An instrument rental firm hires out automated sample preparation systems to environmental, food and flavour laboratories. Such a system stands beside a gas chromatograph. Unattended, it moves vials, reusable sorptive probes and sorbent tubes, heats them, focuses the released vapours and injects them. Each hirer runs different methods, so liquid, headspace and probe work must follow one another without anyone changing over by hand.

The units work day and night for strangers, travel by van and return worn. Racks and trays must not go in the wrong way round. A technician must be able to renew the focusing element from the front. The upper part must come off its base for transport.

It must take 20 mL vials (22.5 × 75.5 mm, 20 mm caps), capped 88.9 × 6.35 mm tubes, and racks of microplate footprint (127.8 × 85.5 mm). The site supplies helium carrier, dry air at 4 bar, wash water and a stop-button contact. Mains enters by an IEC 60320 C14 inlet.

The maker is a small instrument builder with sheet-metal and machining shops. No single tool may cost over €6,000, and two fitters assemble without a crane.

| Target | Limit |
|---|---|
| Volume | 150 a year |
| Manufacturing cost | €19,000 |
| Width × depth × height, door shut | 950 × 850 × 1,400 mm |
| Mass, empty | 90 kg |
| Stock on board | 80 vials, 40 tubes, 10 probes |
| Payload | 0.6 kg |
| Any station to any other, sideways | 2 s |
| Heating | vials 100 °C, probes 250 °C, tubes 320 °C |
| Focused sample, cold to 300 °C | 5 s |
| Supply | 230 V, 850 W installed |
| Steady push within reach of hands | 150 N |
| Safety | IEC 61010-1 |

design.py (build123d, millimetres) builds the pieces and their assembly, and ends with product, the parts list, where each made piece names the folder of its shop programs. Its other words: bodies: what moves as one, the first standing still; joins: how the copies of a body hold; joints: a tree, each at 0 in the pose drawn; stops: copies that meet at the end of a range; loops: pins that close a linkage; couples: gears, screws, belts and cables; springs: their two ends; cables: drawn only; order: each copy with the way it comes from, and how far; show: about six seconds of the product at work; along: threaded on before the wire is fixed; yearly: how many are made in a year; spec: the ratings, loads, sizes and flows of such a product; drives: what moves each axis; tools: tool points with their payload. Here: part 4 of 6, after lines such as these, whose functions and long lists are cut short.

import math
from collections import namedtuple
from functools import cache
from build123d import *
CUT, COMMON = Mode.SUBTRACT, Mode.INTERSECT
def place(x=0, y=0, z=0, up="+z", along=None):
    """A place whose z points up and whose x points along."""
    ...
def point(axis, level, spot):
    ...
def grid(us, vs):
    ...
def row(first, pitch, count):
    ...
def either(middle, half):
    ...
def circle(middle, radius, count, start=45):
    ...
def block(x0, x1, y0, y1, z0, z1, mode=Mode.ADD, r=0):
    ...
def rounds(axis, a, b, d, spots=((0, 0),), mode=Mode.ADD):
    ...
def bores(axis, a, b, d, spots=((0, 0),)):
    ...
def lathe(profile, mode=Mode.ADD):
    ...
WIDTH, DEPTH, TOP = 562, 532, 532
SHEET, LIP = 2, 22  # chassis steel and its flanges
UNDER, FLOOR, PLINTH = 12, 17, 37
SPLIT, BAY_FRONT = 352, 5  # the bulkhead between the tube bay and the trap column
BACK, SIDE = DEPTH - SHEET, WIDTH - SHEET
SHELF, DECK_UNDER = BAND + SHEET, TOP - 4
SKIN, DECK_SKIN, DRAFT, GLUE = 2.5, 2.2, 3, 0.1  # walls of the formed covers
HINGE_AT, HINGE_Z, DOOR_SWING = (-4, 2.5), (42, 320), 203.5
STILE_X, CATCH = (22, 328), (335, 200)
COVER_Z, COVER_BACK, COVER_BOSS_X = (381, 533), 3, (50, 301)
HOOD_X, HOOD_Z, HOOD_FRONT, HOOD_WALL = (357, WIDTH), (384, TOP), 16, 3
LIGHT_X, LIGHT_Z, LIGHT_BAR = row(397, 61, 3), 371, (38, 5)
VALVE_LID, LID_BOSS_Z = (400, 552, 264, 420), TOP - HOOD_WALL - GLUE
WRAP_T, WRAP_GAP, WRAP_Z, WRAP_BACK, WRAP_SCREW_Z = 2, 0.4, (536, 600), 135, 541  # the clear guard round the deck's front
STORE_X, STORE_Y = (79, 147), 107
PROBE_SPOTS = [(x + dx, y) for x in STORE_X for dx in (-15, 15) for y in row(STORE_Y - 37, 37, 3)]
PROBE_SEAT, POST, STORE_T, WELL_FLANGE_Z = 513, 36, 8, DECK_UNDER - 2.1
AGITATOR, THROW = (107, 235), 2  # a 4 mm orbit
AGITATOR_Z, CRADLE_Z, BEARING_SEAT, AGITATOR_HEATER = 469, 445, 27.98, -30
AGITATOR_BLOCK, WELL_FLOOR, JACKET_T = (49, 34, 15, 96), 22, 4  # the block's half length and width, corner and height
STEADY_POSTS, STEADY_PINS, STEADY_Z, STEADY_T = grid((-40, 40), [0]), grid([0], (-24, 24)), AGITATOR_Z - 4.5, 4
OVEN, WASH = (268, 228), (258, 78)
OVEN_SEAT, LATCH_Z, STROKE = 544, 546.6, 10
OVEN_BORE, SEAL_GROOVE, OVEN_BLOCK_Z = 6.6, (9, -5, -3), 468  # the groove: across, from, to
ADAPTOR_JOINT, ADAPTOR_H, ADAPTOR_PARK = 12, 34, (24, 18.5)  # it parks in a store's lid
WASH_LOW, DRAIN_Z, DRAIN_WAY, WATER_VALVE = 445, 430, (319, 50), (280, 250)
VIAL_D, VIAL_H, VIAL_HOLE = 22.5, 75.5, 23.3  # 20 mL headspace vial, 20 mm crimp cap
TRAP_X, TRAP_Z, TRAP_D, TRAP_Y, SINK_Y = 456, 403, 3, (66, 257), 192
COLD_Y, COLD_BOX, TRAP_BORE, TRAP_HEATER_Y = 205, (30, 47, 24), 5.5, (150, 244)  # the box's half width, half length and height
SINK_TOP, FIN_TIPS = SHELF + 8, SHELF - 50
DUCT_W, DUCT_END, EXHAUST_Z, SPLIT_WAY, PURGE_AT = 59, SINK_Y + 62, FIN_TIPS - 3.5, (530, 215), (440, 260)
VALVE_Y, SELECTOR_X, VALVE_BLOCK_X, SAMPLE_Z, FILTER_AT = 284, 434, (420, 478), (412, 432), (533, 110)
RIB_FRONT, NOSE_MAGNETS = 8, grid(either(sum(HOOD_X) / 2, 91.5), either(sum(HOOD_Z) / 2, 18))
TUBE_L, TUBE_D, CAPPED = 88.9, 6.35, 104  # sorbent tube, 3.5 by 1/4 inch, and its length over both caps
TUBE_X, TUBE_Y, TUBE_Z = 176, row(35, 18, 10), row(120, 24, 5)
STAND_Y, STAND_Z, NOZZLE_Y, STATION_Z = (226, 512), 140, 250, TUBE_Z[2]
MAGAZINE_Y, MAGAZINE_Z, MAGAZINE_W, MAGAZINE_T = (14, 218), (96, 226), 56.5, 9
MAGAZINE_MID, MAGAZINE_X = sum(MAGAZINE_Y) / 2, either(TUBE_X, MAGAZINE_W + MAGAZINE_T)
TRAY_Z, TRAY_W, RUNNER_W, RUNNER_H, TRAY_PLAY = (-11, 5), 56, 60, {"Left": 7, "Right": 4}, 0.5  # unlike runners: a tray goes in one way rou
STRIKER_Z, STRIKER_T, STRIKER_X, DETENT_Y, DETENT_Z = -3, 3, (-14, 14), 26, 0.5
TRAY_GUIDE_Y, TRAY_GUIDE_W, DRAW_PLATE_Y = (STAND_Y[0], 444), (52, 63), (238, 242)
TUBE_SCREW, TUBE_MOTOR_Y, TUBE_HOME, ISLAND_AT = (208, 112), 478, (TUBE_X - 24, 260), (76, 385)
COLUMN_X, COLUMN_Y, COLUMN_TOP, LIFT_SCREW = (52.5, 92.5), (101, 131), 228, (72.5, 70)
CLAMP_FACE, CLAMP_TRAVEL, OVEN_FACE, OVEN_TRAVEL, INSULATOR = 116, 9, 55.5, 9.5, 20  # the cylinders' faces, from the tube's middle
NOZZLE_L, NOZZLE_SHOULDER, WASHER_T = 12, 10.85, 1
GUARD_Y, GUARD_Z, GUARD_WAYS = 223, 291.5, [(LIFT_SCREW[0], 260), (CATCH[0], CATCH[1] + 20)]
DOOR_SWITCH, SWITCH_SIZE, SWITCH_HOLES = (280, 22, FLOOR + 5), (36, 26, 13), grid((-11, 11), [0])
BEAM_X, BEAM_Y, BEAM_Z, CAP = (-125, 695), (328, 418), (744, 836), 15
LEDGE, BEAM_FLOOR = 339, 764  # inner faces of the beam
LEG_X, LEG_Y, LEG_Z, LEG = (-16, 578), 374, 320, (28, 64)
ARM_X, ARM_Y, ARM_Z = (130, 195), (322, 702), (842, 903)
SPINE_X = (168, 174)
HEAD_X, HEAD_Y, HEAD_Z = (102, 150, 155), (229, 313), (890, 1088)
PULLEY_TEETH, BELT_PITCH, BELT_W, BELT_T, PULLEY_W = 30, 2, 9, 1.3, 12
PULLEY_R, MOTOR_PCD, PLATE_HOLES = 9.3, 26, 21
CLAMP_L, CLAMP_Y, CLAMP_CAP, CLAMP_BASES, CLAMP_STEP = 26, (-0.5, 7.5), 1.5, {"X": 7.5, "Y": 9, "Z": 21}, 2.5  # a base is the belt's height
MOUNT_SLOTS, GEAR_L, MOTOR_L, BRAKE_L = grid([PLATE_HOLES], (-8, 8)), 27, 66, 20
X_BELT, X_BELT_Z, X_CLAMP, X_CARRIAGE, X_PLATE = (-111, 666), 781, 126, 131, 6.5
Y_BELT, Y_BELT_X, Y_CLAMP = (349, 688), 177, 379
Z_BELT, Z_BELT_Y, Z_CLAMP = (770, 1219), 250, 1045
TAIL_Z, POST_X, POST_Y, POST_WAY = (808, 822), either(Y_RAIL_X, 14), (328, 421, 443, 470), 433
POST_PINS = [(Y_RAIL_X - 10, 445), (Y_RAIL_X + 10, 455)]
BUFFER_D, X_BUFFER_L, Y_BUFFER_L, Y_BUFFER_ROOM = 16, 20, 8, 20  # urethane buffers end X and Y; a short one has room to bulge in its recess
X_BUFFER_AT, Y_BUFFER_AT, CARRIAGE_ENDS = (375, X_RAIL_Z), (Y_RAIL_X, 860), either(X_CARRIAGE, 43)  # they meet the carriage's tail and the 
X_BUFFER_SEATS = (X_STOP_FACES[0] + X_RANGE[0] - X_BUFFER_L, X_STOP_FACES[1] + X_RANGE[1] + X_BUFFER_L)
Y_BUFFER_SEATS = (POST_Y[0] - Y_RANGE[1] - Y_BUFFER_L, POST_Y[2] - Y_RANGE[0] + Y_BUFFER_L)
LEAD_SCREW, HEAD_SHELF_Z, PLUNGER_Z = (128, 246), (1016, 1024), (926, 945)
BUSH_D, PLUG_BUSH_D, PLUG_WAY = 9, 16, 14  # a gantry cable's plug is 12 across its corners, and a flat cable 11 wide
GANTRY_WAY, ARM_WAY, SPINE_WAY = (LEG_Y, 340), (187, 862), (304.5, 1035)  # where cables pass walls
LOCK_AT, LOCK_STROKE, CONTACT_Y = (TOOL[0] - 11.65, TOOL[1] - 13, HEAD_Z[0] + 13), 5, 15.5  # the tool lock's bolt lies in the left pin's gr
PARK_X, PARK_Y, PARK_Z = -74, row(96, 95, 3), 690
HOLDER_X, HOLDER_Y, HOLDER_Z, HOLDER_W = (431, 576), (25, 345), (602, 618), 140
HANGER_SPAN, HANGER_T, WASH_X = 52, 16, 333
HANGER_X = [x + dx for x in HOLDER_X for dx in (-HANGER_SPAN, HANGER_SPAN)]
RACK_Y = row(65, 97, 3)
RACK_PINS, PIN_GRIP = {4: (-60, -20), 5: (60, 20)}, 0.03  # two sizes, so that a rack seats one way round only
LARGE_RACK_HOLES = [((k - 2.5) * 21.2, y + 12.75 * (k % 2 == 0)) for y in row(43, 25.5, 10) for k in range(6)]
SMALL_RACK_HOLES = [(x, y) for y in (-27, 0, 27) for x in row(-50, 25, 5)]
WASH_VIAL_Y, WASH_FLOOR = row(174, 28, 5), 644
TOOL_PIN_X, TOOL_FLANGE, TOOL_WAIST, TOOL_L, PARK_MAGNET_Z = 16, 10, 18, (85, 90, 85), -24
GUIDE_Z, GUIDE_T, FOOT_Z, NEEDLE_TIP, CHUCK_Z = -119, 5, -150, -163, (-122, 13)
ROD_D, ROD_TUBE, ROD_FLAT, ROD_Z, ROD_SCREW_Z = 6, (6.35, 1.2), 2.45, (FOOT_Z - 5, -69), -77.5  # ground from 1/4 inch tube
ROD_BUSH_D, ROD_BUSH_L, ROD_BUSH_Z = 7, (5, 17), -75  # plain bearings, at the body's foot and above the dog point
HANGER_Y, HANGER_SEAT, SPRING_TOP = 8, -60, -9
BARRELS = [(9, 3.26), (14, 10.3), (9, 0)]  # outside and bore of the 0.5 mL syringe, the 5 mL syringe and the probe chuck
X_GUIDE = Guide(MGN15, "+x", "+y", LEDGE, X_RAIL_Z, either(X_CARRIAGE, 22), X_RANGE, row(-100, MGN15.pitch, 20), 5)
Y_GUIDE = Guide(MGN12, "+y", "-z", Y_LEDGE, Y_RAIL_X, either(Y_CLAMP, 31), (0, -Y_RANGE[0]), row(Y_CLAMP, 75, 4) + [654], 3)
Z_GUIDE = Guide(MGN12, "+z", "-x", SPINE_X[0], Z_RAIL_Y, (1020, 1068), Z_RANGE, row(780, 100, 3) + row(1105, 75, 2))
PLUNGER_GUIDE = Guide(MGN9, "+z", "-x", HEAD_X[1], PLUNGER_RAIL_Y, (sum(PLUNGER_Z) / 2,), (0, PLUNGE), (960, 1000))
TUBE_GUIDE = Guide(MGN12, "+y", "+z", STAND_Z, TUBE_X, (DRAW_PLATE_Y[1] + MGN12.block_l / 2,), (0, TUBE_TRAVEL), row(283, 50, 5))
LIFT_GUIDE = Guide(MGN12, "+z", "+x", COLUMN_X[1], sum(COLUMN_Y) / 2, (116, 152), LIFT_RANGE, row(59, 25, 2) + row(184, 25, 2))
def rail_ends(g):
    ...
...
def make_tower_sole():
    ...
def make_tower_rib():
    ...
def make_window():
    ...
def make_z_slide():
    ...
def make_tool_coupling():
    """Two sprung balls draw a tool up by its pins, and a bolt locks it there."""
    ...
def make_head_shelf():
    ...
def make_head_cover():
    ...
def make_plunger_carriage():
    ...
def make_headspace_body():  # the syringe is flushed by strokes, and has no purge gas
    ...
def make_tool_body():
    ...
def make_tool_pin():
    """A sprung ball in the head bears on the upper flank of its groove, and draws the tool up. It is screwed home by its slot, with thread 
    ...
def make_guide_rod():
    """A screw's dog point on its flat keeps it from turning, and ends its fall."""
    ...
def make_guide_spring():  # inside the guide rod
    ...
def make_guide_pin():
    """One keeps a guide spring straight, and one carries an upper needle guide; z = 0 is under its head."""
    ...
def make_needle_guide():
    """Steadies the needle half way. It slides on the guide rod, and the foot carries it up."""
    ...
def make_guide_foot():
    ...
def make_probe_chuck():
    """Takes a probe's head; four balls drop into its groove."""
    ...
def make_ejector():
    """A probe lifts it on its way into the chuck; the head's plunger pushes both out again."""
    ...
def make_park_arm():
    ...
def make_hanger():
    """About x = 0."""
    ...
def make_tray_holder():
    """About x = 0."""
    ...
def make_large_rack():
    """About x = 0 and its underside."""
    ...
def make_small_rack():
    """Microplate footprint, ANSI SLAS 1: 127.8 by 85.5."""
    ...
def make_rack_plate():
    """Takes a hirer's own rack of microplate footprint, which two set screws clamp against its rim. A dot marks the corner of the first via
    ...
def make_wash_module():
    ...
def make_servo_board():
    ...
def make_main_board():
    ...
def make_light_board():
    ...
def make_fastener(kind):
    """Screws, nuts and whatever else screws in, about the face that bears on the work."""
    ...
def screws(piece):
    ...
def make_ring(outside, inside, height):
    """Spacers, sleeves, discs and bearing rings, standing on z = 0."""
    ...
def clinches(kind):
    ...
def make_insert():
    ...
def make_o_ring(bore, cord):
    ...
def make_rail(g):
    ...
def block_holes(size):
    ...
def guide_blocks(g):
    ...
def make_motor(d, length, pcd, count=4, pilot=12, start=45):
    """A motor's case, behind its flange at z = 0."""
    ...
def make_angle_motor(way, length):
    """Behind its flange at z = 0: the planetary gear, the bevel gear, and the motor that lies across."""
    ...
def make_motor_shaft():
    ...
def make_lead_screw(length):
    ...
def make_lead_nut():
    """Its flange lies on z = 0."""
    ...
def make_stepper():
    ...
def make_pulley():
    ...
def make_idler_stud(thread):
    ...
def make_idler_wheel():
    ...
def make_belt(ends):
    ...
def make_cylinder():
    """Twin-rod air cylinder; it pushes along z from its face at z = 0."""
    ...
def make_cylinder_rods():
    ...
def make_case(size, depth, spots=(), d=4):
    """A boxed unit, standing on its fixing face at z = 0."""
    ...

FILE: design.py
def make_fan(size, depth, pitch):
    with BuildPart() as part:
        block(*either(0, size / 2), *either(0, size / 2), 0, depth, r=4)
        bores("z", 0, depth, size - 4)
        bores("z", 0, depth, 4.5, grid(either(0, pitch / 2), either(0, pitch / 2)))
        rounds("z", 0, depth - 2, 0.38 * size)
        block(1 - size / 2, size / 2 - 1, -2, 2, 0, 2)
        block(-2, 2, 1 - size / 2, size / 2 - 1, 0, 2)
        for k in range(7):
            with Locations(Rot(0, 0, 360 * k / 7) * Pos(0.31 * size, 0, depth / 2 + 0.5) * Rot(35, 0, 0)):
                Box(0.28 * size, depth, 1)
    return part.part


def make_valve_bank():
    with BuildPart() as part:
        block(-62, 62, -14, 14, 0, 20, r=2)
        rounds("z", 20, 62, 22, grid(row(-42, 28, 4), [0]))
        bores("z", 0, 8, 4, grid((-56, 56), [0]))
    return part.part


def make_water_valve():
    """Its inlet stands out through the panel behind z = 0."""
    with BuildPart() as part:
        add(make_case((30, 44), 40, WATER_HOLES))
        rounds("z", -14, 0, 12)
        bores("z", -14, -2, 6.1)
    return part.part


def make_lock_coil():
    with BuildPart() as part:
        rounds("z", -30, 0, 13)
        bores("z", -22 - LOCK_STROKE, -2, 6.04)
        bores("z", -2, 0, 3.04)
    return part.part


def make_lock_bolt():
    with BuildPart() as part:
        lathe([(0, -22), (3, -22), (3, -2), (1.5, -2), (1.5, 14.7), (1.2, 15), (0, 15)])
    return part.part


def make_cable_clamp():
    """A flat cable passes along x, close over the face at z = 0."""
    with BuildPart() as part:
        block(-7, 7, -7, 7, 0, 3, r=1)
        block(-7, 7, -5.5, 5.5, 0.6, 1.8, CUT)
    return part.part


def make_socket(flange, body, depth, thick, pitch):
    """A panel socket, its flange on z = 0."""
    with BuildPart() as part:
        block(*either(0, flange[0] / 2), *either(0, flange[1] / 2), 0, thick, r=3)
        block(*either(0, body[0] / 2), *either(0, body[1] / 2), -depth, 0, r=1)
        block(*either(0, body[0] / 2 - 2), *either(0, body[1] / 4), -8, thick, CUT, 2)
        bores("z", 0, thick, 3.4, grid(either(0, pitch / 2), [0]))
    return part.part


def make_d_sub():
    """Shell size E, behind a panel whose outside is z = 0."""
    with BuildPart() as part:
        block(-15.4, 15.4, -6.25, 6.25, -7, -SHEET, r=1)
        block(-8.5, 8.5, -4.2, 4.2, -12, 4, r=2.5)
        bores("z", 0, 4, 1.1, grid(row(-5.54, 2.77, 5), [1.42]) + grid(row(-4.15, 2.77, 4), [-1.42]))
        bores("z", -7, -SHEET, 3, grid((-12.5, 12.5), [0]))
    return part.part


def make_hinge_leaf():
    """The fixed half of a flag hinge, about its pin."""
    with BuildPart() as part:
        rounds("z", 0, 25, 7)
        rounds("z", 25, 45, 4)
        block(0, 27, 0.5, 2.5, 0, 24.5)
        bores("y", 0.5, 2.5, 4.5, grid([FLANGE_X[0] - HINGE_AT[0]], (6, 19)))
    return part.part


def make_hinge_flag():
    with BuildPart() as part:
        rounds("z", 25, 50, 7)
        block(0, 27, -2.5, -0.5, 25.5, 50)
        bores("z", 25, 46, 4.06)
        bores("y", -2.5, -0.5, 3.4, grid([STILE_X[0] - 7 - HINGE_AT[0]], (31, 43)))
    return part.part


def make_vial(height):
    r = VIAL_D / 2
    with BuildPart() as part:
        lathe([(0, 0), (r, 0, 1.5), (r, height - 15, 3), (8.2, height - 10), (8.2, height - 6), (9.8, height - 5.5), (9.8, height - 2), (6.3, height - 2), (6.3, height - 10), (r - 1.2, height - 16), (r - 1.2, 1.2), (0, 1.2)])
    return part.part


def make_vial_cap():
    """Crimped under the vial's lip; z = 0 is its top. The septum is holed in the middle."""
    with BuildPart() as part:
        lathe([(1, -2), (9.8, -2), (9.8, -5.5), (8.6, -5.9), (8.6, -6.3), (10.2, -6.3), (10.2, 0, 0.8), (4.5, 0), (4.5, -0.3), (1, -0.3)])
    return part.part


def make_sorbent_tube():
    """With a diffusion-locking cap on each end."""
    with BuildPart() as part:
        half = [(TUBE_D / 2, 34), (4.5, 34), (4.5, CAPPED / 2), (1, CAPPED / 2), (1, TUBE_L / 2), (2.5, TUBE_L / 2)]
        lathe(half + [(r, -z) for r, z in half[::-1]])
    return part.part


def make_trap_union():
    """The trap's end lies at z = 0."""
    with BuildPart() as part:
        lathe([(0.85, 22), (3, 22), (3, 14), (5.5, 14), (5.5, -10), (TRAP_D / 2 + 0.025, -10), (TRAP_D / 2 + 0.025, 0), (0.85, 0)])
    return part.part


def make_trap_heater():
    """Its head, with the lead, sits in the cold box's front bush. The trap slides through it."""
    with BuildPart() as part:
        rounds("z", 0, TRAP_HEATER_Y[1] - TRAP_HEATER_Y[0], TRAP_D + 0.4)
        rounds("z", 0, COLD_Y - COLD_BOX[1] + 3 - TRAP_HEATER_Y[0], 7.9)
        bores("z", 0, TRAP_HEATER_Y[1] - TRAP_HEATER_Y[0], TRAP_D + 0.1)
    return part.part


def make_door_switch():
    with BuildPart() as part:
        add(make_case(SWITCH_SIZE[:2], SWITCH_SIZE[2]))
        bores("z", 0, SWITCH_SIZE[2], CLEAR[4], SWITCH_HOLES)
    return part.part


def make_heated_valve():
    with BuildPart() as part:
        lathe([(0, 0), (7.98, 0), (7.98, 50), (10, 50), (10, 78), (1.5, 78), (1.5, 88), (5, 88), (5, 91), (0, 91)])
    return part.part


def make_syringe(outside, bore):
    nose, floor = -TOOL_L[0], -76.5  # the plunger axis meets its stop before the piston meets the floor
    with BuildPart() as part:
        lathe([(bore / 2, 0), (10, 0), (10, -2), (outside / 2, -2), (outside / 2, nose + 6), (2.5, nose), (0.4, nose), (0.4, NEEDLE_TIP + 2), (0.05, NEEDLE_TIP), (0, NEEDLE_TIP), (0, floor), (bore / 2, floor)])
    return part.part


def make_syringe_plunger(outside, bore):
    with BuildPart() as part:
        lathe([(0, -76), (bore / 2 - 0.02, -76), (bore / 2 - 0.02, -66), (1.5, -66), (1.5, 13), (7, 13), (7, 16), (0, 16)])
    return part.part


def make_ball_catch():
    """Pressed in from outside; its ball stands out below z = 0."""
    with BuildPart() as part:
        rounds("z", 0, 5, 4.06)
        with Locations((0, 0, 0.7)):
            Sphere(1.5)
    return part.part


def make_grommet(hole):
    with BuildPart() as part:
        lathe([(hole / 2 + r, z) for r, z in ((-2.25, -4), (-0.25, -4), (0.75, -2), (0, -2), (0, 0), (1.75, 0), (1.75, 2), (-2.25, 2))])
    return part.part


@cache
def make_cable_bush(d, bore, length):
    with BuildPart() as part:
        lathe([(bore / 2, -length), (d / 2 - 0.08, -length), (d / 2 - 0.08, 0), (d / 2 + 1, 0), (d / 2 + 1, 1), (bore / 2, 1)])
    return part.part


def make_lamp():
    with BuildPart() as part:
        lathe([(0, 0), (1.9, 0), (1.9, 1), (1.5, 1), (1.5, 5.16, 1.4), (0, 5.16)])
        block(-1.5, 1.5, -0.25, 0.25, -4, 0)
    return part.part


# ---------------------------------------------------------------- places of the many copies
def spacers(name, length):
    """One under the board at each screw of a group."""
    return [at * Pos(0, 0, -length - 1.6) * make_ring(6, CLEAR[3], length) for at in places(name)]


def copies(shape, spots):
    return [at * shape for at in spots]


BOARD_SCREWS = ("Tower board screw", "Head board screw")
GOLD_CAPS, BLUE_CAPS = (0, 1, 2, 3, 5, 7), (0, 1, 5)
LARGE_RACK_AT, SMALL_RACKS = Pos(HOLDER_X[0], 0, HOLDER_Z[1]), [Pos(HOLDER_X[1], y, HOLDER_Z[1]) for y in RACK_Y[1:]]
VIALS = [at * Pos(x, y, 4.5) for at in SMALL_RACKS for x, y in SMALL_RACK_HOLES] + [LARGE_RACK_AT * Pos(x, y, 6) for x, y in LARGE_RACK_HOLES]
WASH_VIALS = [Pos(WASH_X, y, WASH_FLOOR) for y in WASH_VIAL_Y]
CAP_OF = ["Blue cap" if k in BLUE_CAPS else "Gold cap" if k - 2 * len(SMALL_RACK_HOLES) in GOLD_CAPS else "Vial cap" for k in range(len(VIALS))]
SAMPLES = [at * Pos(0, 0, 1.2) for at in VIALS[:4]]
PROBES = [Pos(x, y, PROBE_SEAT) for x, y in PROBE_SPOTS]
TRAYS = [Pos(TUBE_X, MAGAZINE_MID, z) for z in TUBE_Z]
TUBES = [place(TUBE_X, y, z, "+x") for z in TUBE_Z for y in TUBE_Y]
DETENTS = [place(TUBE_X - TRAY_W, DETENT_Y, z + DETENT_Z, way) for way in ("+x", "-x") for z in TUBE_Z]
NOZZLES = [at * Pos(0, 0, 14 + WASHER_T) for at in HEATED[:2]]
HOT_JOINTS = list(zip(HEATED_BODIES, NOZZLES)) + [(name, at) for name, f in FIX.items() if f.kind.split()[0] in ("HOTFITTING", "GLAND") for at in places(name)]
HINGES = [Pos(*HINGE_AT, z) for z in HINGE_Z]
AGITATOR_AT, AGITATOR_MOTOR = Pos(*BLOCK_AT, AGITATOR_Z), place(*AGITATOR, CRADLE_Z - SHEET, along="-y")
PLUNGER_MOTOR, TUBE_MOTOR = place(*LEAD_SCREW, HEAD_SHELF_Z[1], "-z"), place(TUBE_SCREW[0], TUBE_MOTOR_Y, TUBE_SCREW[1], "-y")
LIFT_MOTOR, LOCK = place(*LIFT_SCREW, COLUMN_TOP + 4, "-z"), place(*LOCK_AT, "+y")
X_BUFFERS = [place(*point("x", seat, X_BUFFER_AT), way) for seat, way in zip(X_BUFFER_SEATS, ("+x", "-x"))]
Y_BUFFERS = [place(*point("y", seat, Y_BUFFER_AT), way) for seat, way in zip(Y_BUFFER_SEATS, ("+y", "-y"))]
PULLEYS, IDLERS = [X_PULLEY, Y_PULLEY, Z_PULLEY], [X_IDLER, Y_IDLER, Z_IDLER]
RODS, CATCH_WAYS = [at * Pos(-TOOL_PIN_X, 0) for at in TOOLS], ("-x", "+x", "-y", "+y")
PARK_MAGNETS = [at * place(16, 0, PARK_MAGNET_Z, "-x") for at in TOOLS] + [place(PARK_X + 16.5, y, PARK_Z + TOOL_FLANGE + PARK_MAGNET_Z, "+x") for y in PARK_Y]

HEATERS = [AGITATOR_AT * place(AGITATOR_HEATER, 42 - AGITATOR_BLOCK[1], 10, "-y"), Pos(OVEN[0] - 13.5, OVEN[1], OVEN_BLOCK_Z + 3), Pos(TRAP_X - 14, VALVE_Y + 14, SHELF + 18), HEATED[1] * place(-20, -12, 7, "+x"), HEATED[2] * place(-20, 7.5, 6, "+x")]
ROD_BUSHES = [[at * Pos(0, 0, -length) for at, length in zip(RODS, TOOL_L)], [at * Pos(0, 0, ROD_BUSH_Z) for at in RODS]]
HOME_SENSORS = [place(600, LEDGE, X_BELT_Z - 4.5, "+y"), place(Y_BELT_X + 5, 400, ARM_Z[1] - 4, "-z", "+y"), place(SPINE_X[1], Z_BELT_Y + 4.5, 1150, "+x", "+z"), place(*TUBE_HOME, STAND_Z, along="+y")]
HOME_MAGNETS = [at * place(0, CLAMP_Y[1] - 1, CLAMP_BASES[axis] + BELT_W / 2, "+y") for axis, at in CLAMPS.items()] + [place(*TUBE_HOME, TUBE_FACE, "-z")]
EARTH_POSTS = [at for name in EARTHED for at in places(f"{name} earth screw")]
DOOR_KEY = Pos(DOOR_SWITCH[0], -23 + SKIN + GLUE + SWITCH_SIZE[1] / 2, DOOR_SWITCH[2] + 0.5)  # on the inside of the door's foot band
LID_BOSSES = [Pos(x, y, LID_BOSS_Z) for x, y in FIX["Valve lid screw"].spots]
X_LOOP_Y, Y_LOOP_Z, Z_LOOP_Y = 385, 858, 306
CABLE_CLAMPS = [place(310, X_LOOP_Y, BEAM_FLOOR), place(138, X_LOOP_Y, TAIL_Z[0], "-z"), place(POST_X[1], 410, Y_LOOP_Z, "+x"), place(ARM_X[1] - 3, 385, Y_LOOP_Z, "-x"), place(SPINE_X[0], Z_LOOP_Y, 1015, "-x", "+z"), place(HEAD_X[2], Z_LOOP_Y, 1075, "+x", "+z")]  # both ends of each rolling loop


def rack_pins(d):
    dx, dy = RACK_PINS[d]
    return copies(make_ring(d, 0, 8), [Pos(x + dx, y + dy, HOLDER_Z[1] - 5) for x in HOLDER_X for y in RACK_Y])


def caps(name):
    return copies(make_vial_cap(), [at * Pos(0, 0, VIAL_H) for at, kind in zip(VIALS, CAP_OF) if kind == name])


if __name__ == "__main__":
    assembly = Compound(children=[
        make_floor(),  # Floor-1
        make_left_wall(),  # Left wall-1
        make_bulkhead(),  # Bulkhead-1
        make_right_wall(),  # Right wall-1
        make_rear_panel(),  # Rear panel-1
        make_front_plate(),  # Front plate-1
        make_trap_shelf(),  # Trap shelf-1
        make_deck_plate(),  # Deck plate-1
        make_left_lower_panel(),  # Left lower panel-1
        make_left_upper_panel(),  # Left upper panel-1
        make_right_panel(),  # Right panel-1
        make_corner_panel(),  # Corner panel-1
        make_wedge(),  # Wedge-1
        place(LIGHT_X[0], 0, LIGHT_Z, "-y") * make_light_bar(),  # Green light bar-1
        place(LIGHT_X[1], 0, LIGHT_Z, "-y") * make_light_bar(),  # Blue light bar-1
        place(LIGHT_X[2], 0, LIGHT_Z, "-y") * make_light_bar(),  # Pale light bar-1
        make_front_cover(),  # Front cover-1
        *copies(make_cover_boss(), [Pos(x - COVER_BOSS_X[0], 0) for x in COVER_BOSS_X]),  # Cover boss
        make_door(),  # Door-1
        make_hinge_stile(),  # Hinge stile-1
        make_catch_stile(),  # Catch stile-1
        *copies(make_hinge_leaf(), HINGES),  # Hinge leaf
        *copies(make_hinge_flag(), HINGES),  # Hinge flag
        place(CATCH[0], -3, CATCH[1], "+y") * make_ring(8, 0, 8),  # Door magnet-1
        make_trap_nose(),  # Trap nose-1
        *copies(make_nose_boss(), [Pos(), Pos(sum(HOOD_X), 0, sum(HOOD_Z)) * Rot(0, 180, 0)]),  # Nose boss
        *copies(make_ring(6, 0, 3), [place(x, RIB_FRONT, z, way) for way in ("-y", "+y") for x, z in NOSE_MAGNETS]),  # Nose magnet
        make_trap_hood(),  # Trap hood-1
        make_front_rib(),  # Front rib-1
        make_rear_rib(),  # Rear rib-1
        make_valve_lid(),  # Valve lid-1
        *copies(make_lid_boss(), LID_BOSSES),  # Lid boss
        *copies(make_insert(), LID_BOSSES),  # Lid insert
        make_deck(),  # Deck-1
        make_deck_guard(),  # Deck guard-1
        *copies(make_fastener("ISO7380 M3x8"), wrap_places(WRAP_GAP + WRAP_T)),  # Deck guard screw
        *copies(make_fastener("ISO4032 M3"), [at * Rot(180, 0, 0) for at in wrap_places(-DECK_SKIN)]),  # Deck guard nut
        *copies(make_deck_boss(), [Pos(x, y, TOP) for x, y in DECK_BOSSES]),  # Deck boss
        place(SPLIT, *SUPPLY_24, "+x") * make_case((127, 230), 41, SUPPLY_HOLES),  # 24 V supply-1
        place(SPLIT, *SUPPLY_36, "+x") * make_case((115, 215), 30, SUPPLY_HOLES),  # 36 V supply-1
        place(SPLIT + 6, *MAIN_AT, "+x") * make_main_board(),  # Main board-1
        place(LIGHT_AT[0], 14, LIGHT_AT[1], "-y") * make_light_board(),  # Light board-1
        *copies(make_servo_board(), SERVO_BOARDS),  # Servo board
        *[s for name in BOARD_SCREWS for s in spacers(name, 6)],  # Board spacer
        place(INLET_AT[0], DEPTH, INLET_AT[1], "+y") * make_socket((50, 58), (28, 48), 32, 3, 40),  # Mains inlet-1
        *copies(make_d_sub(), [place(x, DEPTH, z, "+y") for x, z in SOCKETS]),  # Panel socket
        *copies(make_ring(8, 4.3, 1), [at * Pos(0, 0, -2) for at in EARTH_POSTS]),  # Earth lug
        *copies(make_ring(8, 4.3, 1), [at * Pos(0, 0, -1) for at in EARTH_POSTS]),  # Lock washer
        *clinches("Clinch nut M3"),  # Clinch nut M3
        *clinches("Clinch nut M4"),  # Clinch nut M4
        *clinches("Clinch nut M6"),  # Clinch nut M6
        *clinches("Standoff M3"),  # Standoff M3
        *clinches("Standoff M4"),  # Standoff M4
        *copies(make_insert(), [place(x, 0, z, "+y") for x, z in FIX["Wedge screw"].spots]),  # Wedge insert
        place(TRAP_X, DEPTH, 415, "+y") * make_grommet(12.5),  # Grommet-1
        place(DRAIN_WAY[0], DEPTH, DRAIN_WAY[1], "+y") * make_grommet(17),  # Drain grommet-1
        place(WATER_VALVE[0], BACK, WATER_VALVE[1], "-y") * make_water_valve(),  # Water valve-1
        Pos(*CONTACTOR_AT, FLOOR) * make_case((45, 60), 60, CONTACTOR_HOLES),  # Contactor-1
        Pos(*PURGE_AT, FLOOR) * make_case((20, 44), 40, WATER_HOLES),  # Purge valve-1
        *copies(make_fan(60, 15, 50), [place(x, BACK, z, "-y") for x, z in REAR_FANS]),  # Rear fan
        place(FAN_AT[0], 68, FAN_AT[1], "-y") * make_fan(120, 25, 105),  # Trap fan-1
        make_fan_bracket(),  # Fan bracket-1
        make_fan_duct(),  # Fan duct-1
        make_exhaust_duct(),  # Exhaust duct-1
        make_gas_bracket(),  # Gas bracket-1
        place(VALVE_BANK[0], 90, VALVE_BANK[1], "-y", "+z") * make_valve_bank(),  # Valve bank-1
        *copies(make_fitting_block(), [place(x, y, z, "+y") for (x, z), y in ((FRONT_PORTS, 90), (REAR_PORTS, BACK))]),  # Fitting block
        *copies(make_case((25, 76), 100, FLOW_HOLES), [Pos(x, y, FLOOR) for x, y in FLOW_CONTROLLERS]),  # Flow controller
        make_heat_sink(),  # Heat sink-1
        *copies(make_case((30, 30), 4), [Pos(TRAP_X, y, SINK_TOP) for y in either(COLD_Y, 17)]),  # Peltier cooler
        make_trap_block(),  # Trap block-1
        make_cold_box(),  # Cold box-1
        make_valve_block(),  # Valve block-1
        *[Pos(x, y, SHELF) * make_ring(8, 4.5, 10) for x, y in FIX["Valve block screw"].spots],  # Insulating post
        Pos(TRAP_X, VALVE_Y, SHELF + 10) * make_heated_valve(),  # Heated valve-1
        Pos(SELECTOR_X, VALVE_Y, SHELF + 10) * make_heated_valve(),  # Inlet selector-1
        place(TRAP_X, TRAP_Y[0], TRAP_Z, "+y") * make_ring(TRAP_D, 2, TRAP_Y[1] - TRAP_Y[0]),  # Focusing trap-1
        place(TRAP_X, TRAP_HEATER_Y[0], TRAP_Z, "+y") * make_trap_heater(),  # Trap heater-1
        *copies(make_ring(7.5, 5.1, WASHER_T), [at * Pos(0, 0, -WASHER_T) for name, at in HOT_JOINTS]),  # Sealing washer
        place(TRAP_X, TRAP_Y[0], TRAP_Z, "-y") * make_trap_union(),  # Trap union-1
        make_trap_bracket(),  # Trap bracket-1
        Pos(*FILTER_AT, SHELF) * make_case((16, 130), 20, FILTER_HOLES),  # Split filter-1
        *copies(make_ring(6, 0, 40), HEATERS),  # Cartridge heater
        *copies(make_case((14, 6), 5), HOME_SENSORS),  # Home sensor
        *copies(make_ring(6, 0, 3), HOME_MAGNETS),  # Home magnet
        Pos(*DOOR_SWITCH) * make_door_switch(),  # Door sensor-1
        DOOR_KEY * make_case(SWITCH_SIZE[:2], SWITCH_SIZE[2]),  # Door key-1
        *copies(make_cable_bush(BUSH_D, 7.6, 7), [place(x, GUARD_Y - 1.5, z, "-y") for x, z in GUARD_WAYS]),  # Cable bush
        place(SPINE_X[1], *SPINE_WAY, "+x") * make_cable_bush(PLUG_BUSH_D, 14.4, 7),  # Spine bush-1
        *copies(make_cable_clamp(), CABLE_CLAMPS),  # Cable clamp
        place(SIDE - SHEET, *GANTRY_WAY, "-x") * make_cable_bush(PLUG_BUSH_D, 14.4, 12),  # Leg bush-1
        *copies(make_ring(12, 8, 3), [place(TRAP_X, COLD_Y + (COLD_BOX[1] - 3) * s, TRAP_Z, way) for s, way in ((-1, "-y"), (1, "+y"))]),  # Trap bush
        make_bay_guard(),  # Bay guard-1
        make_lift_column(),  # Lift column-1
        make_lift_motor_plate(),  # Lift motor plate-1
        make_lift_slide(),  # Lift slide-1
        guide_place(LIFT_GUIDE) * make_rail(LIFT_GUIDE),  # Lift rail-1
        *guide_blocks(LIFT_GUIDE),  # Lift block
        LIFT_MOTOR * make_stepper(),  # Lift motor-1
        LIFT_MOTOR * make_lead_screw(198),  # Lift lead screw-1

        place(*LIFT_SCREW, MAGAZINE_Z[0] - 6, "-z") * make_lead_nut(),  # Lift nut-1
        make_magazine_base(),  # Magazine base-1
        make_magazine_top(),  # Magazine top-1
        make_left_magazine_side(),  # Left magazine side-1
        make_right_magazine_side(),  # Right magazine side-1
        *copies(make_tube_tray(), TRAYS),  # Tube tray
        *copies(make_ring(6, 0, 6), DETENTS),  # Tray magnet
        *copies(make_tray_striker(), TRAYS),  # Tray striker
        *copies(make_fastener("ISO10642 M3x8"), [place(TUBE_X + x, MAGAZINE_Y[1], z + STRIKER_Z, "+y") for z in TUBE_Z for x in STRIKER_X]),  # Striker screw
        *copies(make_sorbent_tube(), TUBES),  # Sorbent tube
        make_tube_stand(),  # Tube stand-1
        make_tube_motor_bracket(),  # Tube motor bracket-1
        *copies(make_tray_guide(), [place(TUBE_X, sum(TRAY_GUIDE_Y) / 2, along=way) for way in ("-x", "+x")]),  # Tray guide
        make_tray_carriage(),  # Tray carriage-1
        make_draw_plate(),  # Draw plate-1
        guide_place(TUBE_GUIDE) * make_rail(TUBE_GUIDE),  # Tube rail-1
        *guide_blocks(TUBE_GUIDE),  # Tube block
        TUBE_MOTOR * make_stepper(),  # Tube motor-1
        TUBE_MOTOR * make_lead_screw(244),  # Tube lead screw-1
        place(TUBE_SCREW[0], DRAW_PLATE_Y[0], TUBE_SCREW[1], "-y", "+z") * make_lead_nut(),  # Tube nut-1
        make_bridge(),  # Bridge-1
        Pos(*ISLAND_AT, STAND_Z) * make_case((55, 130), 60, ISLAND_HOLES),  # Valve island-1
        *copies(make_cylinder(), [*TUBE_CYLINDERS, LATCH_CYLINDER]),  # Air cylinder
        *copies(make_cylinder_rods(), [*TUBE_CYLINDERS, LATCH_CYLINDER]),  # Cylinder rods
        *copies(make_ring(6, CLEAR[3], INSULATOR), [at * Pos(x, y, -INSULATOR) for at in HEATED for x, y in PLATE_SPOTS]),  # Oven insulator
        *copies(make_nozzle_block(), HEATED[:2]),  # Nozzle block
        *copies(make_nozzle(), NOZZLES),  # Nozzle
        *copies(make_o_ring(3, 1.5), [at * Pos(0, 0, NOZZLE_SHOULDER + 0.75) for at in NOZZLES]),  # Nozzle seal
        HEATED[2] * make_tube_oven(),  # Tube oven-1
        make_probe_store(),  # Probe store-1
        *copies(make_probe_well(), PROBES),  # Probe well
        *copies(make_o_ring(6, 1.5), [at * Pos(0, 0, sum(SEAL_GROOVE[1:]) / 2) for at in PROBES]),  # Well seal
        *copies(make_store_lid(), [Pos(x, STORE_Y, TOP + POST) for x in STORE_X]),  # Store lid
        *copies(make_ring(8, 4, POST), [Pos(x, y, TOP) for x, y in STORE_POSTS + AGITATOR_POSTS]),  # Post
        *copies(make_steady_post(), [Pos(x, y, CRADLE_Z) for x, y in FIX["Steady screw"].spots]),  # Steady post
        Pos(*BLOCK_AT, STEADY_Z) * make_steady_slide(),  # Steady slide-1
        *copies(make_ring(5, 0, 12), [AGITATOR_AT * Pos(x, y, -5) for x, y in STEADY_PINS]),  # Steady pin
        *copies(make_probe_stem(), PROBES),  # Probe stem
        *copies(make_probe_tip(), PROBES),  # Probe tip
        *copies(make_ring(3, 2.2, 20), [at * Pos(0, 0, -66) for at in PROBES]),  # Sorbent sleeve
        make_agitator_cradle(),  # Agitator cradle-1
        make_agitator_lid(),  # Agitator lid-1
        AGITATOR_MOTOR * make_motor(42, 40, 32),  # Agitator motor-1
        AGITATOR_MOTOR * make_motor_shaft(),  # Agitator shaft-1
        AGITATOR_AT * make_eccentric(),  # Eccentric-1
        *copies(make_ring(17.1, 12, 8), [AGITATOR_AT * Pos(0, 0, z) for z in (0, 8)]),  # Agitator inner ring
        *copies(make_ring(28, 17.2, 8), [AGITATOR_AT * Pos(0, 0, z) for z in (0, 8)]),  # Agitator outer ring
        AGITATOR_AT * make_agitator_block(),  # Agitator block-1
        AGITATOR_AT * make_agitator_jacket(),  # Agitator jacket-1
        make_oven_head(),  # Oven head-1
        make_latch(),  # Latch-1
        make_latch_cover(),  # Latch cover-1
        Pos(*OVEN, OVEN_SEAT) * make_oven_liner(),  # Oven liner-1
        Pos(*OVEN, OVEN_SEAT + sum(SEAL_GROOVE[1:]) / 2) * make_o_ring(6, 1.5),  # Oven seal-1
        Pos(*OVEN, OVEN_BLOCK_Z) * make_oven_block(),  # Oven block-1
        Pos(*OVEN, OVEN_SEAT) * make_inlet_adaptor(),  # Inlet adaptor-1
        Pos(*OVEN, OVEN_SEAT) * make_adaptor_head(),  # Adaptor head-1
        Pos(*OVEN, OVEN_SEAT + ADAPTOR_JOINT + 5) * make_ring(5, 0.3, 4),  # Septum-1
        Pos(*WASH, TOP) * make_wash_chamber(),  # Wash chamber-1
        make_left_leg_bracket(),  # Left leg bracket-1
        make_right_leg_bracket(),  # Right leg bracket-1
        place(LEG_X[0], LEG_Y, LEG_Z, along="-x") * make_left_leg(),  # Left leg-1
        place(LEG_X[1], LEG_Y, LEG_Z) * make_leg(),  # Leg-1
        *copies(make_ring(10, CLEAR[5], 4), [at * Pos(0, 0, -SHEET - 4) for at in places("Leg stay screw")]),  # Stay spacer
        *copies(make_claw(), [Pos(x, 0) for x in CLAW_X]),  # Claw
        *copies(make_claw_jaw(), [Pos(x, 0) for x in CLAW_X]),  # Claw jaw
        Pos(PARK_CLAW_X, 0) * make_wide_claw(),  # Wide claw-1
        Pos(PARK_CLAW_X, 0) * make_wide_claw_jaw(),  # Wide claw jaw-1
        make_beam(),  # Beam-1
        make_left_beam_cap(),  # Left beam cap-1
        make_right_beam_cap(),  # Right beam cap-1
        make_beam_back(),  # Beam back-1
        place(LAMP[0], BEAM_Y[0] + 4, LAMP[1], "-y") * make_lamp(),  # Status lamp-1
        guide_place(X_GUIDE) * make_rail(X_GUIDE),  # X rail-1
        *guide_blocks(X_GUIDE),  # X block
        X_MOTOR * make_angle_motor("-x", MOTOR_L),  # X motor-1
        X_MOTOR * make_motor_shaft(),  # X motor shaft-1
        X_MOTOR * make_x_motor_mount(),  # X motor mount-1
        Y_MOTOR * make_motor_plate(),  # Motor plate-1
        *copies(make_pulley(), PULLEYS),  # Pulley
        *copies(make_fastener("ISO4026 M3x4"), [at * place(6.5, 0, PULLEY_W / 2, "+x") for at in PULLEYS]),  # Pulley set screw
        *copies(make_idler_stud(5), IDLERS[:2]),  # Idler stud
        Z_IDLER * make_idler_stud(12),  # Z idler stud-1
        *copies(make_idler_wheel(), IDLERS),  # Idler wheel
        X_IDLER * Pos(0, 0, 2) * make_belt(X_BELT),  # X belt-1
        CLAMPS["X"] * make_x_belt_clamp(),  # X belt clamp-1
        *copies(make_belt_cap(), [at * Pos(0, 0, CLAMP_BASES[axis]) for axis, at in CLAMPS.items()]),  # Belt cap
        make_x_carriage(),  # X carriage-1
        make_y_post(),  # Y post-1
        *copies(make_ring(4, 0, 16), [Pos(x, y, TAIL_Z[1] - 9) for x, y in POST_PINS]),  # Post dowel
        make_arm(),  # Arm-1
        make_arm_cap(),  # Arm cap-1
        guide_place(Y_GUIDE) * make_rail(Y_GUIDE),  # Y rail-1
        *guide_blocks(Y_GUIDE),  # Y block
        Y_MOTOR * make_motor(32, GEAR_L + MOTOR_L, MOTOR_PCD),  # Y motor-1
        Y_MOTOR * make_motor_shaft(),  # Y motor shaft-1
        Y_IDLER * place(z=2, along="-y") * make_belt(Y_BELT),  # Y belt-1
        CLAMPS["Y"] * make_y_belt_clamp(),  # Y belt clamp-1
        make_tower_bracket(),  # Tower bracket-1
        make_spine(),  # Spine-1
        make_left_shell(),  # Left shell-1
        make_right_shell(),  # Right shell-1
        make_tower_cap(),  # Tower cap-1
        make_tower_sole(),  # Tower sole-1
        make_tower_rib(),  # Tower rib-1
        make_window(),  # Window-1
        guide_place(Z_GUIDE) * make_rail(Z_GUIDE),  # Z rail-1
        *guide_blocks(Z_GUIDE),  # Z block
        Z_MOTOR * make_angle_motor("-y", MOTOR_L + BRAKE_L),  # Z motor-1
        Z_MOTOR * make_motor_shaft(),  # Z motor shaft-1
        Z_IDLER * Pos(0, 0, 2) * make_belt(Z_BELT),  # Z belt-1
        CLAMPS["Z"] * make_z_belt_clamp(),  # Z belt clamp-1
        make_z_slide(),  # Z slide-1
        make_tool_coupling(),  # Tool coupling-1
        LOCK * make_lock_coil(),  # Lock coil-1
        LOCK * make_lock_bolt(),  # Lock bolt-1
        TOOLS[0] * Pos(0, CONTACT_Y) * make_ring(8, 0, 14),  # Tool contact-1
        make_head_shelf(),  # Head shelf-1
        make_head_cover(),  # Head cover-1
        make_plunger_carriage(),  # Plunger carriage-1
        guide_place(PLUNGER_GUIDE) * make_rail(PLUNGER_GUIDE),  # Plunger rail-1
        *guide_blocks(PLUNGER_GUIDE),  # Plunger block
        PLUNGER_MOTOR * make_motor(26, 55, 19, 2, 10, 0),  # Plunger motor-1
        PLUNGER_MOTOR * make_lead_screw(106),  # Plunger lead screw-1

        Pos(*LEAD_SCREW, PLUNGER_Z[1]) * make_lead_nut(),  # Plunger nut-1
        *copies(make_tool_body(), TOOLS[::2]),  # Tool body
        TOOLS[1] * make_headspace_body(),  # Headspace body-1
        *copies(make_tool_pin(), [at * Pos(x, 0) for at in TOOLS for x in either(0, TOOL_PIN_X)]),  # Tool pin
        *copies(make_guide_rod(), RODS),  # Guide rod
        *copies(make_ring(ROD_BUSH_D + 0.03, ROD_D + 0.04, ROD_BUSH_L[0]), ROD_BUSHES[0]),  # Lower rod bush
        *copies(make_ring(ROD_BUSH_D + 0.03, ROD_D + 0.04, ROD_BUSH_L[1]), ROD_BUSHES[1]),  # Upper rod bush
        *copies(make_guide_spring(), [at * Pos(0, 0, ROD_Z[0]) for at in RODS]),  # Guide spring
        *copies(make_guide_pin(), [at * Pos(0, 0, SPRING_TOP) for at in RODS] + [at * Pos(0, HANGER_Y, HANGER_SEAT) for at in RODS[:2]]),  # Guide pin
        *copies(make_ring(6, 0, 3), PARK_MAGNETS),  # Park magnet
        *copies(make_needle_guide(), [at * Pos(0, 0, GUIDE_Z) for at in TOOLS[:2]]),  # Needle guide
        *copies(make_guide_foot(), [at * Pos(0, 0, FOOT_Z) for at in TOOLS]),  # Guide foot
        TOOLS[0] * Pos(0, 0, FOOT_Z - 14) * make_ring(16, 9, 7),  # Foot pad-1
        *copies(make_ring(16, 9, 7), [at * Pos(0, 0, FOOT_Z - 14) for at in TOOLS[1:]]),  # Vial magnet
        TOOLS[0] * make_syringe(*BARRELS[0]),  # Syringe-1
        TOOLS[0] * make_syringe_plunger(*BARRELS[0]),  # Syringe plunger-1
        TOOLS[1] * make_syringe(*BARRELS[1]),  # Headspace syringe-1
        TOOLS[1] * make_syringe_plunger(*BARRELS[1]),  # Headspace plunger-1
        TOOLS[1] * Pos(0, 0, -87) * make_ring(18, 14.1, 75),  # Syringe heater-1
        TOOLS[1] * Pos(0, CONTACT_Y, -4) * make_ring(8, 0, 4),  # Contact pad-1
        TOOLS[2] * make_probe_chuck(),  # Probe chuck-1
        TOOLS[2] * make_ejector(),  # Ejector-1
        *copies(make_ball_catch(), [TOOLS[2] * place(z=CHUCK_Z[0] + 8, up=way) * Pos(0, 0, 4.05) for way in CATCH_WAYS]),  # Ball catch
        make_park_arm(),  # Park arm-1
        make_wash_module(),  # Wash module-1
        *copies(make_hanger(), [Pos(x, 0) for x in HANGER_X]),  # Hanger
        *copies(make_tray_holder(), [Pos(x, 0) for x in HOLDER_X]),  # Tray holder
        *rack_pins(4),  # Rack pin
        *rack_pins(5),  # Rack key pin
        LARGE_RACK_AT * make_large_rack(),  # Large rack-1
        *copies(make_small_rack(), SMALL_RACKS),  # Small rack
        make_rack_plate(),  # Rack plate-1
        *copies(make_vial(VIAL_H), VIALS[:4]),  # Filled vial
        *copies(make_vial(VIAL_H), VIALS[4:]),  # Vial
        *caps("Vial cap"),  # Vial cap
        *caps("Gold cap"),  # Gold cap
        *caps("Blue cap"),  # Blue cap
        *copies(make_ring(VIAL_D - 2.5, 0, 22), SAMPLES[::2]),  # Amber sample
        *copies(make_ring(VIAL_D - 2.5, 0, 20), SAMPLES[1::2]),  # Red sample
        *copies(make_vial(46), WASH_VIALS),  # Wash vial
        *copies(make_vial_cap(), [at * Pos(0, 0, 46) for at in WASH_VIALS]),  # Wash vial cap
        *screws("Foot"),  # Foot
        *screws("Floor screw"),  # Floor screw
        *screws("Bulkhead screw"),  # Bulkhead screw
        *screws("Column screw"),  # Column screw
        *screws("Front plate screw"),  # Front plate screw
        *screws("Front cover screw"),  # Front cover screw
        *screws("Rear screw"),  # Rear screw
        *screws("Shelf screw"),  # Shelf screw
        *screws("Shelf side screw"),  # Shelf side screw
        *screws("Deck plate screw"),  # Deck plate screw
        *screws("Wedge screw"),  # Wedge screw
        *screws("Panel stud"),  # Panel stud
        *screws("Panel nut"),  # Panel nut
        *screws("Hinge screw"),  # Hinge screw
        *screws("Door screw"),  # Door screw
        *screws("Trap cover screw"),  # Trap cover screw
        *screws("Valve lid screw"),  # Valve lid screw
        *screws("Supply screw"),  # Supply screw
        *screws("Main board screw"),  # Main board screw
        *screws("Light board screw"),  # Light board screw
        *screws("Earth screw"),  # Earth screw
        *screws("Door switch screw"),  # Door switch screw
        *screws("Inlet screw"),  # Inlet screw
        *screws("Socket screw"),  # Socket screw
        *screws("Rear fan screw"),  # Rear fan screw
        *screws("Rear fan nut"),  # Rear fan nut
        *screws("Fan screw"),  # Fan screw
        *screws("Fan bracket screw"),  # Fan bracket screw
        *screws("Gas bracket screw"),  # Gas bracket screw
        *screws("Valve bank screw"),  # Valve bank screw
        *screws("Fitting block screw"),  # Fitting block screw
        *screws("Block fitting"),  # Block fitting
        *screws("Flow controller screw"),  # Flow controller screw
        *screws("Unit screw"),  # Unit screw
        *screws("Duct screw"),  # Duct screw
        *screws("Heat sink screw"),  # Heat sink screw
        *screws("Trap block screw"),  # Trap block screw
        *screws("Cold box screw"),  # Cold box screw
        *screws("Valve block screw"),  # Valve block screw
        *screws("Valve set screw"),  # Valve set screw
        *screws("Sample fitting"),  # Sample fitting
        *screws("Column fitting"),  # Column fitting
        *screws("Trap fitting"),  # Trap fitting
        *screws("Split fitting"),  # Split fitting
        *screws("Stand screw"),  # Stand screw
        *screws("Tube rail screw"),  # Tube rail screw
        *screws("Tube block screw"),  # Tube block screw
        *screws("Tube buffer"),  # Tube buffer
        *screws("Valve island screw"),  # Valve island screw
        *screws("Tube motor screw"),  # Tube motor screw
        *screws("Tube bracket screw with thread lock"),  # Tube bracket screw with thread lock
        *screws("Tube nut screw"),  # Tube nut screw
        *screws("Draw plate screw"),  # Draw plate screw
        *screws("Draw magnet"),  # Draw magnet
        *screws("Station screw"),  # Station screw
        *screws("Clamp cylinder screw"),  # Clamp cylinder screw
        *screws("Tube oven screw"),  # Tube oven screw
        *screws("Nozzle fitting"),  # Nozzle fitting
        *screws("Column foot screw"),  # Column foot screw
        *screws("Lift plate screw"),  # Lift plate screw
        *screws("Lift drive screw"),  # Lift drive screw
        *screws("Lift block screw"),  # Lift block screw
        *screws("Lift buffer"),  # Lift buffer
        *screws("Magazine base screw"),  # Magazine base screw
        *screws("Magazine top screw"),  # Magazine top screw
        *screws("Store screw"),  # Store screw
        *screws("Post screw"),  # Post screw
        *screws("Lid screw"),  # Lid screw
        *screws("Cradle screw"),  # Cradle screw
        *screws("Agitator motor screw with thread lock"),  # Agitator motor screw with thread lock
        *screws("Steady screw"),  # Steady screw
        *screws("Eccentric set screw"),  # Eccentric set screw
        *screws("Oven head screw"),  # Oven head screw
        *screws("Liner set screw"),  # Liner set screw
        *screws("Oven set screw"),  # Oven set screw
        *screws("Oven inlet fitting"),  # Oven inlet fitting
        *screws("Oven outlet fitting"),  # Oven outlet fitting
        *screws("Latch cylinder screw"),  # Latch cylinder screw
        *screws("Latch screw"),  # Latch screw
        *screws("Wash chamber screw"),  # Wash chamber screw
        *screws("Jet fitting"),  # Jet fitting
        *screws("Leg bracket screw"),  # Leg bracket screw
        *screws("Leg screw"),  # Leg screw
        *screws("Leg foot screw"),  # Leg foot screw
        *screws("Claw screw"),  # Claw screw
        *screws("Jaw screw"),  # Jaw screw
        *screws("Holder screw"),  # Holder screw
        *screws("Rack clamp screw"),  # Rack clamp screw
        *screws("Beam cap screw"),  # Beam cap screw
        *screws("Beam back screw"),  # Beam back screw
        *screws("X rail screw"),  # X rail screw
        *screws("X block screw"),  # X block screw
        *screws("Beam stop"),  # Beam stop
        *copies(make_ring(BUFFER_D, 0, X_BUFFER_L), X_BUFFERS),  # X buffer
        *screws("X motor screw"),  # X motor screw
        *screws("X plate screw"),  # X plate screw
        *screws("Belt clamp screw"),  # Belt clamp screw
        *screws("Y post screw"),  # Y post screw
        *screws("Y rail screw"),  # Y rail screw
        *screws("Y block screw"),  # Y block screw
        *copies(make_ring(BUFFER_D, 0, Y_BUFFER_L), Y_BUFFERS),  # Y buffer
        *screws("Y motor screw"),  # Y motor screw
        *screws("Y plate screw"),  # Y plate screw
        *screws("Arm cap screw"),  # Arm cap screw
        *screws("Tower bracket screw"),  # Tower bracket screw
        *screws("Spine screw"),  # Spine screw
        *screws("Z rail screw"),  # Z rail screw
        *screws("Z block screw"),  # Z block screw
        *screws("Z buffer"),  # Z buffer
        *screws("Z motor screw"),  # Z motor screw
        *screws("Belt screw"),  # Belt screw
        *screws("Z idler nut"),  # Z idler nut
        *screws("Sole screw"),  # Sole screw
        *screws("Tower rib screw"),  # Tower rib screw
        *screws("Shell screw"),  # Shell screw
        *screws("Tower cap screw"),  # Tower cap screw
        *screws("X board screw"),  # X board screw
        *screws("Tower board screw"),  # Tower board screw
        *screws("Head board screw"),  # Head board screw
        *screws("Coupling screw"),  # Coupling screw
        *screws("Head shelf screw"),  # Head shelf screw
        *screws("Head cover screw"),  # Head cover screw
        *screws("Plunger rail screw"),  # Plunger rail screw
        *screws("Plunger block screw"),  # Plunger block screw
        *screws("Plunger buffer"),  # Plunger buffer
        *screws("Plunger motor screw"),  # Plunger motor screw
        *screws("Plunger nut screw"),  # Plunger nut screw
        *screws("Plunger magnet"),  # Plunger magnet
        *screws("Ball plunger"),  # Ball plunger
        *screws("Syringe set screw"),  # Syringe set screw
        *screws("Rod screw"),  # Rod screw
        *screws("Headspace set screw"),  # Headspace set screw
        *screws("Chuck set screw"),  # Chuck set screw
    ])


# ---------------------------------------------------------------- the product
def every(name, *numbers):
    """Copies of a piece: all of a fastening group, the first n, or those from one number to another."""
    first, last = (1, len(FIX[name].spots)) if not numbers else (1, *numbers)[-2:]
    piece = PIECE_OF.get(name, name)
    before = sum(len(FIX[other].spots) for other in GROUPS[piece][: GROUPS[piece].index(name)]) if name in FIX else 0
    return [f"{piece}-{before + k}" for k in range(first, last + 1)]


def one(names):
    return [n if n[-1].isdigit() and "-" in n else n + "-1" for n in names.split(", ")]


def body(name, pieces, *more):
    return one(pieces) + [c for group in more for c in group] + [c for n, f in FIX.items() if f.body == name for c in every(n)]


def made(names, material, finish, **more):
    return {n: {"folder": n.lower().replace(" ", "_"), "material": material, "finish": finish, **more} for n in names.split(", ")}


def bought(names, what, finish, material, *grams, **more):
    return {n: {"bought": what, "finish": finish, "material": material, "grams": g, **more} for n, g in zip(names.split(", "), grams)}


def female(d, spots, top, depth):
    return [{"male": False, "d": d, "pitch": PITCH[d], "from": [*s, top], "to": [*s, top + depth]} for s in spots]


def male(d, length):
    return [{"male": True, "d": d, "pitch": PITCH[d], "from": [0, 0, 0], "to": [0, 0, -length]}]


def fastener(kind):
    family = kind.split()[0]
    special = {"FITTING": ("tube fitting M5 for 1/16 inch line, with a captive FKM ring under its hexagon", "steel", "stainless steel 316", 4),
               "HOTFITTING": ("tube fitting M5 for 1/16 inch line, with a metal ferrule and a flat face for a sealing washer, to 400 C", "steel", "stainless steel 316", 4), "BUFFER": ("hardened stop pin 6 x 12 with a urethane sleeve, on an M4 stud", "black plastic", "steel", 2), "FOOT": ("rubber foot 34 x 14 on an M6 stud", "black rubber", "rubber", 20),
               "STUD": ("weld stud M4 x 10, ISO 13918 PT", "aluminium", "aluminium 5052-H32", 0.3), "POT": ("permanent electric holding magnet 15 x 20 on an M4 stud, 30 N, let go by a 36 V pulse", "steel", "steel", 22),
               "HOLDER": ("electric holding magnet 15 x 20 on an M4 stud, 24 V 2 W, 30 N", "steel", "steel", 22), "GLAND": ("tube fitting M5 with an FFKM O-ring gland for 3 mm tube and a flat face for a sealing washer, to 300 C", "steel", "stainless steel 316", 5),
               "DOGSET": ("set screw M4 x 12 with a dog point, ISO 4028, with a locking patch", "steel", "stainless steel 304", 0.7),
               "BALLPLUNGER": ("spring ball plunger M4 x 16, ball 2.5, 5 to 8 N, with a locking patch", "steel", "stainless steel 304", 1), "SOFTSET": ("set screw M4 x 8 with a nylon tip", "steel", "stainless steel 304", 0.5)}
    if family == "DIN6923":
        return {"bought": "flange nut M4, DIN 6923", "finish": "zinc steel", "material": "steel", "grams": 1.2, "threads": female(4, [(0, 0)], 0, 4.5)}
    if family not in special:
        return {"bought": kind}
    return {**dict(zip(("bought", "finish", "material", "grams"), special[family])), "threads": male(*thread_of(kind))}


def rail_set(name, g, grams_a_metre, block_grams):
    length = rail_ends(g)[1] - rail_ends(g)[0]
    what = f"profile rail {g.size.name} x {length:.0f} with {g.size.name}C blocks"
    return {**bought(f"{name} rail", what, "steel", "bearing steel 100Cr6", round(grams_a_metre * length / 1000)), **bought(f"{name} block", what, "steel", "bearing steel 100Cr6", block_grams, threads=female(3, block_holes(g.size), g.size.block_h, -g.size.deep))}


def gearmotor(name, what, grams):
    return {**bought(f"{name} motor", what, "black paint", "steel", grams, threads=female(3, circle((0, 0), MOTOR_PCD / 2, 4), 0, -6)), **bought(f"{name} motor shaft", what, "steel", "steel", 6)}


def stepper(name, what, screw_grams):
    return {**bought(f"{name} motor", what, "black paint", "steel", 380, threads=female(3, grid((-15.5, 15.5), (-15.5, 15.5)), 0, -5)), **bought(f"{name} lead screw", what, "steel", "steel", screw_grams), **bought(f"{name} nut", what, "brass", "phosphor bronze", 9)}


def belt(name, ends):
    return bought(f"{name} belt", f"toothed belt GT2, 9 wide, open-ended, {2 * (ends[1] - ends[0]) + PULLEY_TEETH * BELT_PITCH} long, steel cords", "black rubber", "rubber", round((ends[1] - ends[0]) / 25))


WHITE, BLACK, DARK = "#e6e6e8 paint", "#1d1c1f paint", "#2b2420 paint"
ALUMINIUM, STAINLESS, WETTED, FILLED = "aluminium 6061-T6", "stainless steel 303", "stainless steel 316", "headspace vial 20 mL with a liquid standard"
SERVO, ANGLE_SERVO = (f"DC servo gearmotor 36 V 40 W, {gear} 5:1, 0.45 N m at the output, with encoder" for gear in ("planetary", "right-angle planetary"))
PLUNGER_DRIVE = "lead screw actuator: DC servo motor 36 V 15 W, 0.04 N m, with encoder, lead screw Tr6 x 2"
TUBE_DRIVE, LIFT_DRIVE = (f"lead screw actuator: NEMA 17 stepper 24 V 0.4 N m with encoder and built-in driver, lead screw {thread}" for thread in ("Tr6 x 4 P2", "Tr6 x 2"))
SOLENOID = "tubular pull solenoid 13 x 30, 36 V 6 W, stroke 5, with a return spring and a hardened bolt"
SHAKER, CYLINDER = "brushless motor 24 V 30 W, 0.12 N m, with built-in driver and index encoder", "twin-rod air cylinder, bore 10, stroke 10, with FKM seals for 120 C"
HINGE, IDLER, SYRINGE = "lift-off flag hinge 50", "GT2 idler on an M5 stud, two ball bearings", "gas-tight syringe {} mL, 60 stroke, with needle and a button of magnetic stainless"
PIECES = {
    **made("Floor, Left wall, Bulkhead, Right wall, Rear panel, Front plate", "steel DC01", "#232022 paint"),
    **made("Trap shelf, Gas bracket, Fan bracket, Tube motor bracket, Trap bracket, Agitator cradle", "steel DC01", "zinc steel"),
    **made("Draw plate, Tray striker", "mild steel S235", "zinc steel"),
    **made("Left lower panel, Left upper panel, Right panel, Corner panel, Left shell, Right shell, Beam back", "aluminium 5052-H32", WHITE),
    **made("Tube stand, Bay guard, Lift motor plate, Magazine top, Store lid, Exhaust duct", "aluminium 5052-H32", "aluminium"),
    **made("Deck plate, Agitator lid", "aluminium 5052-H32", BLACK),
    **made("Head cover", "aluminium 5052-H32", "#4a4643 paint"),
    **made("Latch, Latch cover, Belt cap", "stainless steel 304", "steel"),
    **made("Front cover, Door, Trap nose, Trap hood", "ABS", WHITE),
    **made("Deck, Wedge", "ABS", "#232226 plastic"),
    **made("Deck guard, Window", "acrylic", "clear"),
    **made("Cover boss, Nose boss, Hinge stile, Catch stile, Front rib, Rear rib, Deck boss, Lid boss, Fan duct, Cold box, Tower rib, Tower sole", "PA12", "white plastic"),
    **made("Needle guide, Guide foot", "PA12", "black plastic"),
    **made("Valve lid, Left beam cap, Right beam cap", "PA12", BLACK),
    **made("Tower cap", "PA12", WHITE),
    **{f"{n} light bar": {"folder": "light_bar", "material": "acrylic", "finish": f"{colour} plastic"} for n, colour in (("Green", "#1fc862"), ("Blue", "#1488f5"), ("Pale", "#b4b4b8"))},
    **made("Beam, Arm", "aluminium 6063-T6", WHITE),
    **made("Leg, Left leg", "aluminium 6063-T6", DARK),
    **made("Claw, Wide claw, Claw jaw, Wide claw jaw, Heat sink", "aluminium 6063-T6", "aluminium"),
    **made("Left leg bracket, Right leg bracket", ALUMINIUM, DARK),
    **made("Arm cap, Park arm, Hanger, Tray holder, Wash module", ALUMINIUM, WHITE),
    **made("Fitting block, Trap block, Tube oven, Probe store, Probe well, Agitator block, Oven head, Oven block, Large rack", ALUMINIUM, "aluminium"),
    **made("Motor plate, X motor mount, X belt clamp, Y belt clamp, Z belt clamp, X carriage, Y post, Tower bracket, Spine, Z slide, Tool coupling, Head shelf, Plunger carriage", ALUMINIUM, "aluminium"),
